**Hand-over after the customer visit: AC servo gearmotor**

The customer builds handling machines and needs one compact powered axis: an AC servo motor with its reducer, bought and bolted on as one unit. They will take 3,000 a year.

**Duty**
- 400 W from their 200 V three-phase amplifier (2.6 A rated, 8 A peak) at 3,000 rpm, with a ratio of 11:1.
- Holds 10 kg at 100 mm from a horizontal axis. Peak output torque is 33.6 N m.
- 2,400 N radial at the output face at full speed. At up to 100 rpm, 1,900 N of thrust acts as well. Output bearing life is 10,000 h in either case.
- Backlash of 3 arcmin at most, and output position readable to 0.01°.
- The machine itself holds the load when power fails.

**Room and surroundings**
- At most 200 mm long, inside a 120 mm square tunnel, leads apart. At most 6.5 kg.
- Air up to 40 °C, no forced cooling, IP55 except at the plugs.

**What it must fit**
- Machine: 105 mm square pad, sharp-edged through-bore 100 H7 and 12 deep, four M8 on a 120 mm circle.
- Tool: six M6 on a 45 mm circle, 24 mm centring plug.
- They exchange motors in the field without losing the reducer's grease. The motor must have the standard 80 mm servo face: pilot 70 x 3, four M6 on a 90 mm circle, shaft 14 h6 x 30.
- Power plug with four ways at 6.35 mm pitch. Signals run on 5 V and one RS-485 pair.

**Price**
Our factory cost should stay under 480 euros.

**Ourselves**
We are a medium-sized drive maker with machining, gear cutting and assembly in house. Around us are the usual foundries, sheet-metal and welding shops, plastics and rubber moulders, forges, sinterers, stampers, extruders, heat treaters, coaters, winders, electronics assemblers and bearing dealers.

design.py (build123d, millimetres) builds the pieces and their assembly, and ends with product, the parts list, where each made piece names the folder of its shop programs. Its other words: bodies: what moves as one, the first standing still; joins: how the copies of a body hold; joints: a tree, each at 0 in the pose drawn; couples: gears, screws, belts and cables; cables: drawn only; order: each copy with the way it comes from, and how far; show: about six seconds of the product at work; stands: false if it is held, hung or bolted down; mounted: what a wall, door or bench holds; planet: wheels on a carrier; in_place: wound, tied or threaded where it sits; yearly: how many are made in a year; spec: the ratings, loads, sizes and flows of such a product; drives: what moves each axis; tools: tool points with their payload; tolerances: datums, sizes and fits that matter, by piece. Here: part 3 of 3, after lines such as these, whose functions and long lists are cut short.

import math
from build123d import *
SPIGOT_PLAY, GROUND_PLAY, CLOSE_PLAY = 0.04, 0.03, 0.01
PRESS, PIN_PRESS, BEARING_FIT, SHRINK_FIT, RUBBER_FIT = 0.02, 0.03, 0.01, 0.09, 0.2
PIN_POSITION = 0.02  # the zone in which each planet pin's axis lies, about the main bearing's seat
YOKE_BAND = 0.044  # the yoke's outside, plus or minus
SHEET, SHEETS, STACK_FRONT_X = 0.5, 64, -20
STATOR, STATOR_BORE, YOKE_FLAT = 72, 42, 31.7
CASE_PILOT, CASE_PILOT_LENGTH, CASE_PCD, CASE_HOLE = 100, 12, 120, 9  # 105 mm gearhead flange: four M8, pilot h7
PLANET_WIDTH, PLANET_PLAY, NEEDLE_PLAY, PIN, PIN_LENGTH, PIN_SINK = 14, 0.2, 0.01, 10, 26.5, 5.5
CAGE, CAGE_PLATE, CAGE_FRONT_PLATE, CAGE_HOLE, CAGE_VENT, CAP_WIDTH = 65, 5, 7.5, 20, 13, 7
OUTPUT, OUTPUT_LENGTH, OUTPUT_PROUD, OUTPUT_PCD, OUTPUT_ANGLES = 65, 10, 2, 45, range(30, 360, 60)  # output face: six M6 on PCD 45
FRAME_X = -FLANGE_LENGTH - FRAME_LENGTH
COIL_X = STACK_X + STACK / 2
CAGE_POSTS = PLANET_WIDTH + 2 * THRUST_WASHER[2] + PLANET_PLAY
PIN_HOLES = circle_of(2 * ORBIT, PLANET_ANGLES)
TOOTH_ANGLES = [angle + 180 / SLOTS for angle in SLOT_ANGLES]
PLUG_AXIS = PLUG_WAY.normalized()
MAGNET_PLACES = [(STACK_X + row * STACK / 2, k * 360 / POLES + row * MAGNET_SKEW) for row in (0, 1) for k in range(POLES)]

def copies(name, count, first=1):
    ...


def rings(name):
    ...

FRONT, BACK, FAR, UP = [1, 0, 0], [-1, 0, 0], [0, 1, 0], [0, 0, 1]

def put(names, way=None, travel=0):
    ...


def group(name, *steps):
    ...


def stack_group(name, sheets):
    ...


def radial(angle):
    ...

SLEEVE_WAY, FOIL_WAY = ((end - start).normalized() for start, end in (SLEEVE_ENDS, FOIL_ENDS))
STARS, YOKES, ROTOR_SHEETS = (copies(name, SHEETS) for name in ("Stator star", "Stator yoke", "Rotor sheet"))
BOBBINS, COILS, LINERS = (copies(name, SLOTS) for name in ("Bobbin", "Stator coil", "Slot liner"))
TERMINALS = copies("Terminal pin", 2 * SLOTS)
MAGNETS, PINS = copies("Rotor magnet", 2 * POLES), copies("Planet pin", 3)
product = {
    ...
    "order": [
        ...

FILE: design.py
        group("motor", put("Rear bracket-1"), put("Wave washer-1", FRONT, 15),
              group("wound frame", put("Frame-1"),
                    group("stator", stack_group("star", STARS), put("@star"),
                          *(step for k, angle in enumerate(TOOTH_ANGLES) for step in (
                              group(f"coil {k + 1}", put(TERMINALS[2 * k:2 * k + 2]), put(BOBBINS[k], FRONT, 8), {"put": [COILS[k]], "in_place": "wound"}),
                              put(f"@coil {k + 1}", radial(angle), 15))),
                          put(LINERS, FRONT, 45), stack_group("yoke", YOKES), put("@yoke", FRONT, 45), put("Connection board-1", BACK, 8),
                          {"put": ["Potting-1"], "in_place": "poured"}),
                    put("@stator", BACK, 55), put("Power bush-1", FAR, 10), put("Lead clamp-1", FAR, 12),
                    put(copies("Clamp washer", 2), FAR, 8), put(copies("Clamp screw", 2), FAR, 12),
                    put("Earth lug-1", BACK, 12), put("Earth washer-1", BACK, 12), put("Earth screw-1", BACK, 15)),  # the power lead is now wired, and ties nothing to the frame
              put("@wound frame", FRONT, 15),
              group("drive end", put("Motor flange-1"), put(rings("Front bearing"), BACK, 20), put("Front bore clip-1", BACK, 10),
                    group("rotor", put("Motor shaft-1"), stack_group("rotor core", ROTOR_SHEETS), put("@rotor core", BACK, 60),
                          *(put(name, radial(angle), 10) for name, (_, angle) in zip(MAGNETS, MAGNET_PLACES)),
                          {"put": ["Rotor wrap-1"], "in_place": "wound"}, put(rings("Rear bearing"), BACK, 25)),
                    put("@rotor", BACK, 50), put("Front shaft clip-1", FRONT, 35)),
              put("@drive end", FRONT, 75), put(copies("Tie screw", 4), FRONT, 75),
              group("optics", put("Encoder base-1"), put("Emitter-1", BACK, 12)), put("@optics", BACK, 12),
              group("disc", put("Encoder hub-1"), put("Encoder disc-1", BACK, 5)),  # its tracks are centred on the bore to 0.005 under a camera before the glue sets
              put("@disc", BACK, 12), put("Hub screw-1", BACK, 12),  # at any angle: the test run stores the disc's angle to the magnets in the board's memory
              group("board", put("Encoder board-1"), put("Signal socket-1", FRONT, 5)), put("@board", BACK, 10), put(copies("Board screw", 3), BACK, 20),
              put("Cover gasket-1", BACK, 20),
              put("Signal plug-1", FAR, 25),  # into the open socket, with cover, bush and clamp threaded on its lead, which slides out as the cover closes
              put("Encoder cover-1", BACK, 20), put(copies("Cover washer", 4), BACK, 8), put(copies("Cover screw", 4), BACK, 25),
              put("Signal bush-1", FAR, 10), put("Lead clamp-2", FAR, 12), put(copies("Clamp washer", 2, 3), FAR, 8), put(copies("Clamp screw", 2, 3), FAR, 12),
              put("Label-1", UP, 5)),
        put("@motor", BACK, 35),
        put(copies("Spring washer", 4), BACK, 85),
        put(copies("Motor screw", 4), BACK, 100),  # 10 N m
        put("Coupling screw-1", FAR, 65),  # 4.5 N m, once the motor is bolted down; turning the output brings it under the access hole
        put("Access plug-1", FAR, 15),
        put("Lead sleeve-1", SLEEVE_WAY, 30),
        group("plug", put("Power plug-1"), put(copies("Power pin", 4), -PLUG_AXIS, 25)),
        put("@plug", PLUG_AXIS, 10),
        {"put": ["Shield foil-1"], "in_place": "wound"},
        put(copies("Signal contact", 4), FRONT, 10),
    ],
    "show": [{"move": {"output": 360}, "seconds": 2}, {"move": {"output": 270}, "seconds": 1}, {"move": {"output": 180}, "seconds": 1}, {"move": {"output": 0}, "seconds": 2}],
    "tolerances": {
        "Carrier cage": {"features": [{"at": [*spot, z], "d": d, "position": PIN_POSITION} for spot in PIN_HOLES
                                      for d, z in ((PIN + CLOSE_PLAY, CAGE_PLATE / 2), (PIN - PIN_PRESS, CAGE_PLATE + CAGE_POSTS + PIN_SINK / 2))]},
        "Frame": {"features": [{"at": [0, STATOR / 2, COIL_X - FRAME_X], "size": "JS6"}]},
        "Stator yoke": {"features": [{"at": [0, (STATOR + SHRINK_FIT) / 2, SHEET / 2], "size": [-YOKE_BAND, YOKE_BAND]}]},
    },
    "stands": False,
    "mounted": ["Gear case-1"],
    "spec": {
        "grams": 5270, "volts": 200, "watts": 400, "ip": 55,
        "mates": [["Gear case-1", f"PCD {CASE_PCD}"], ["Output flange-1", f"PCD {OUTPUT_PCD}"]],
        "loads": [{"joint": "output", "newton_metres": 33.6}, {"on": "Output flange-1", "newtons": 2400, "way": [0, 0, -1]}, {"on": "Output flange-1", "newtons": 1900, "way": BACK}],
    },
}
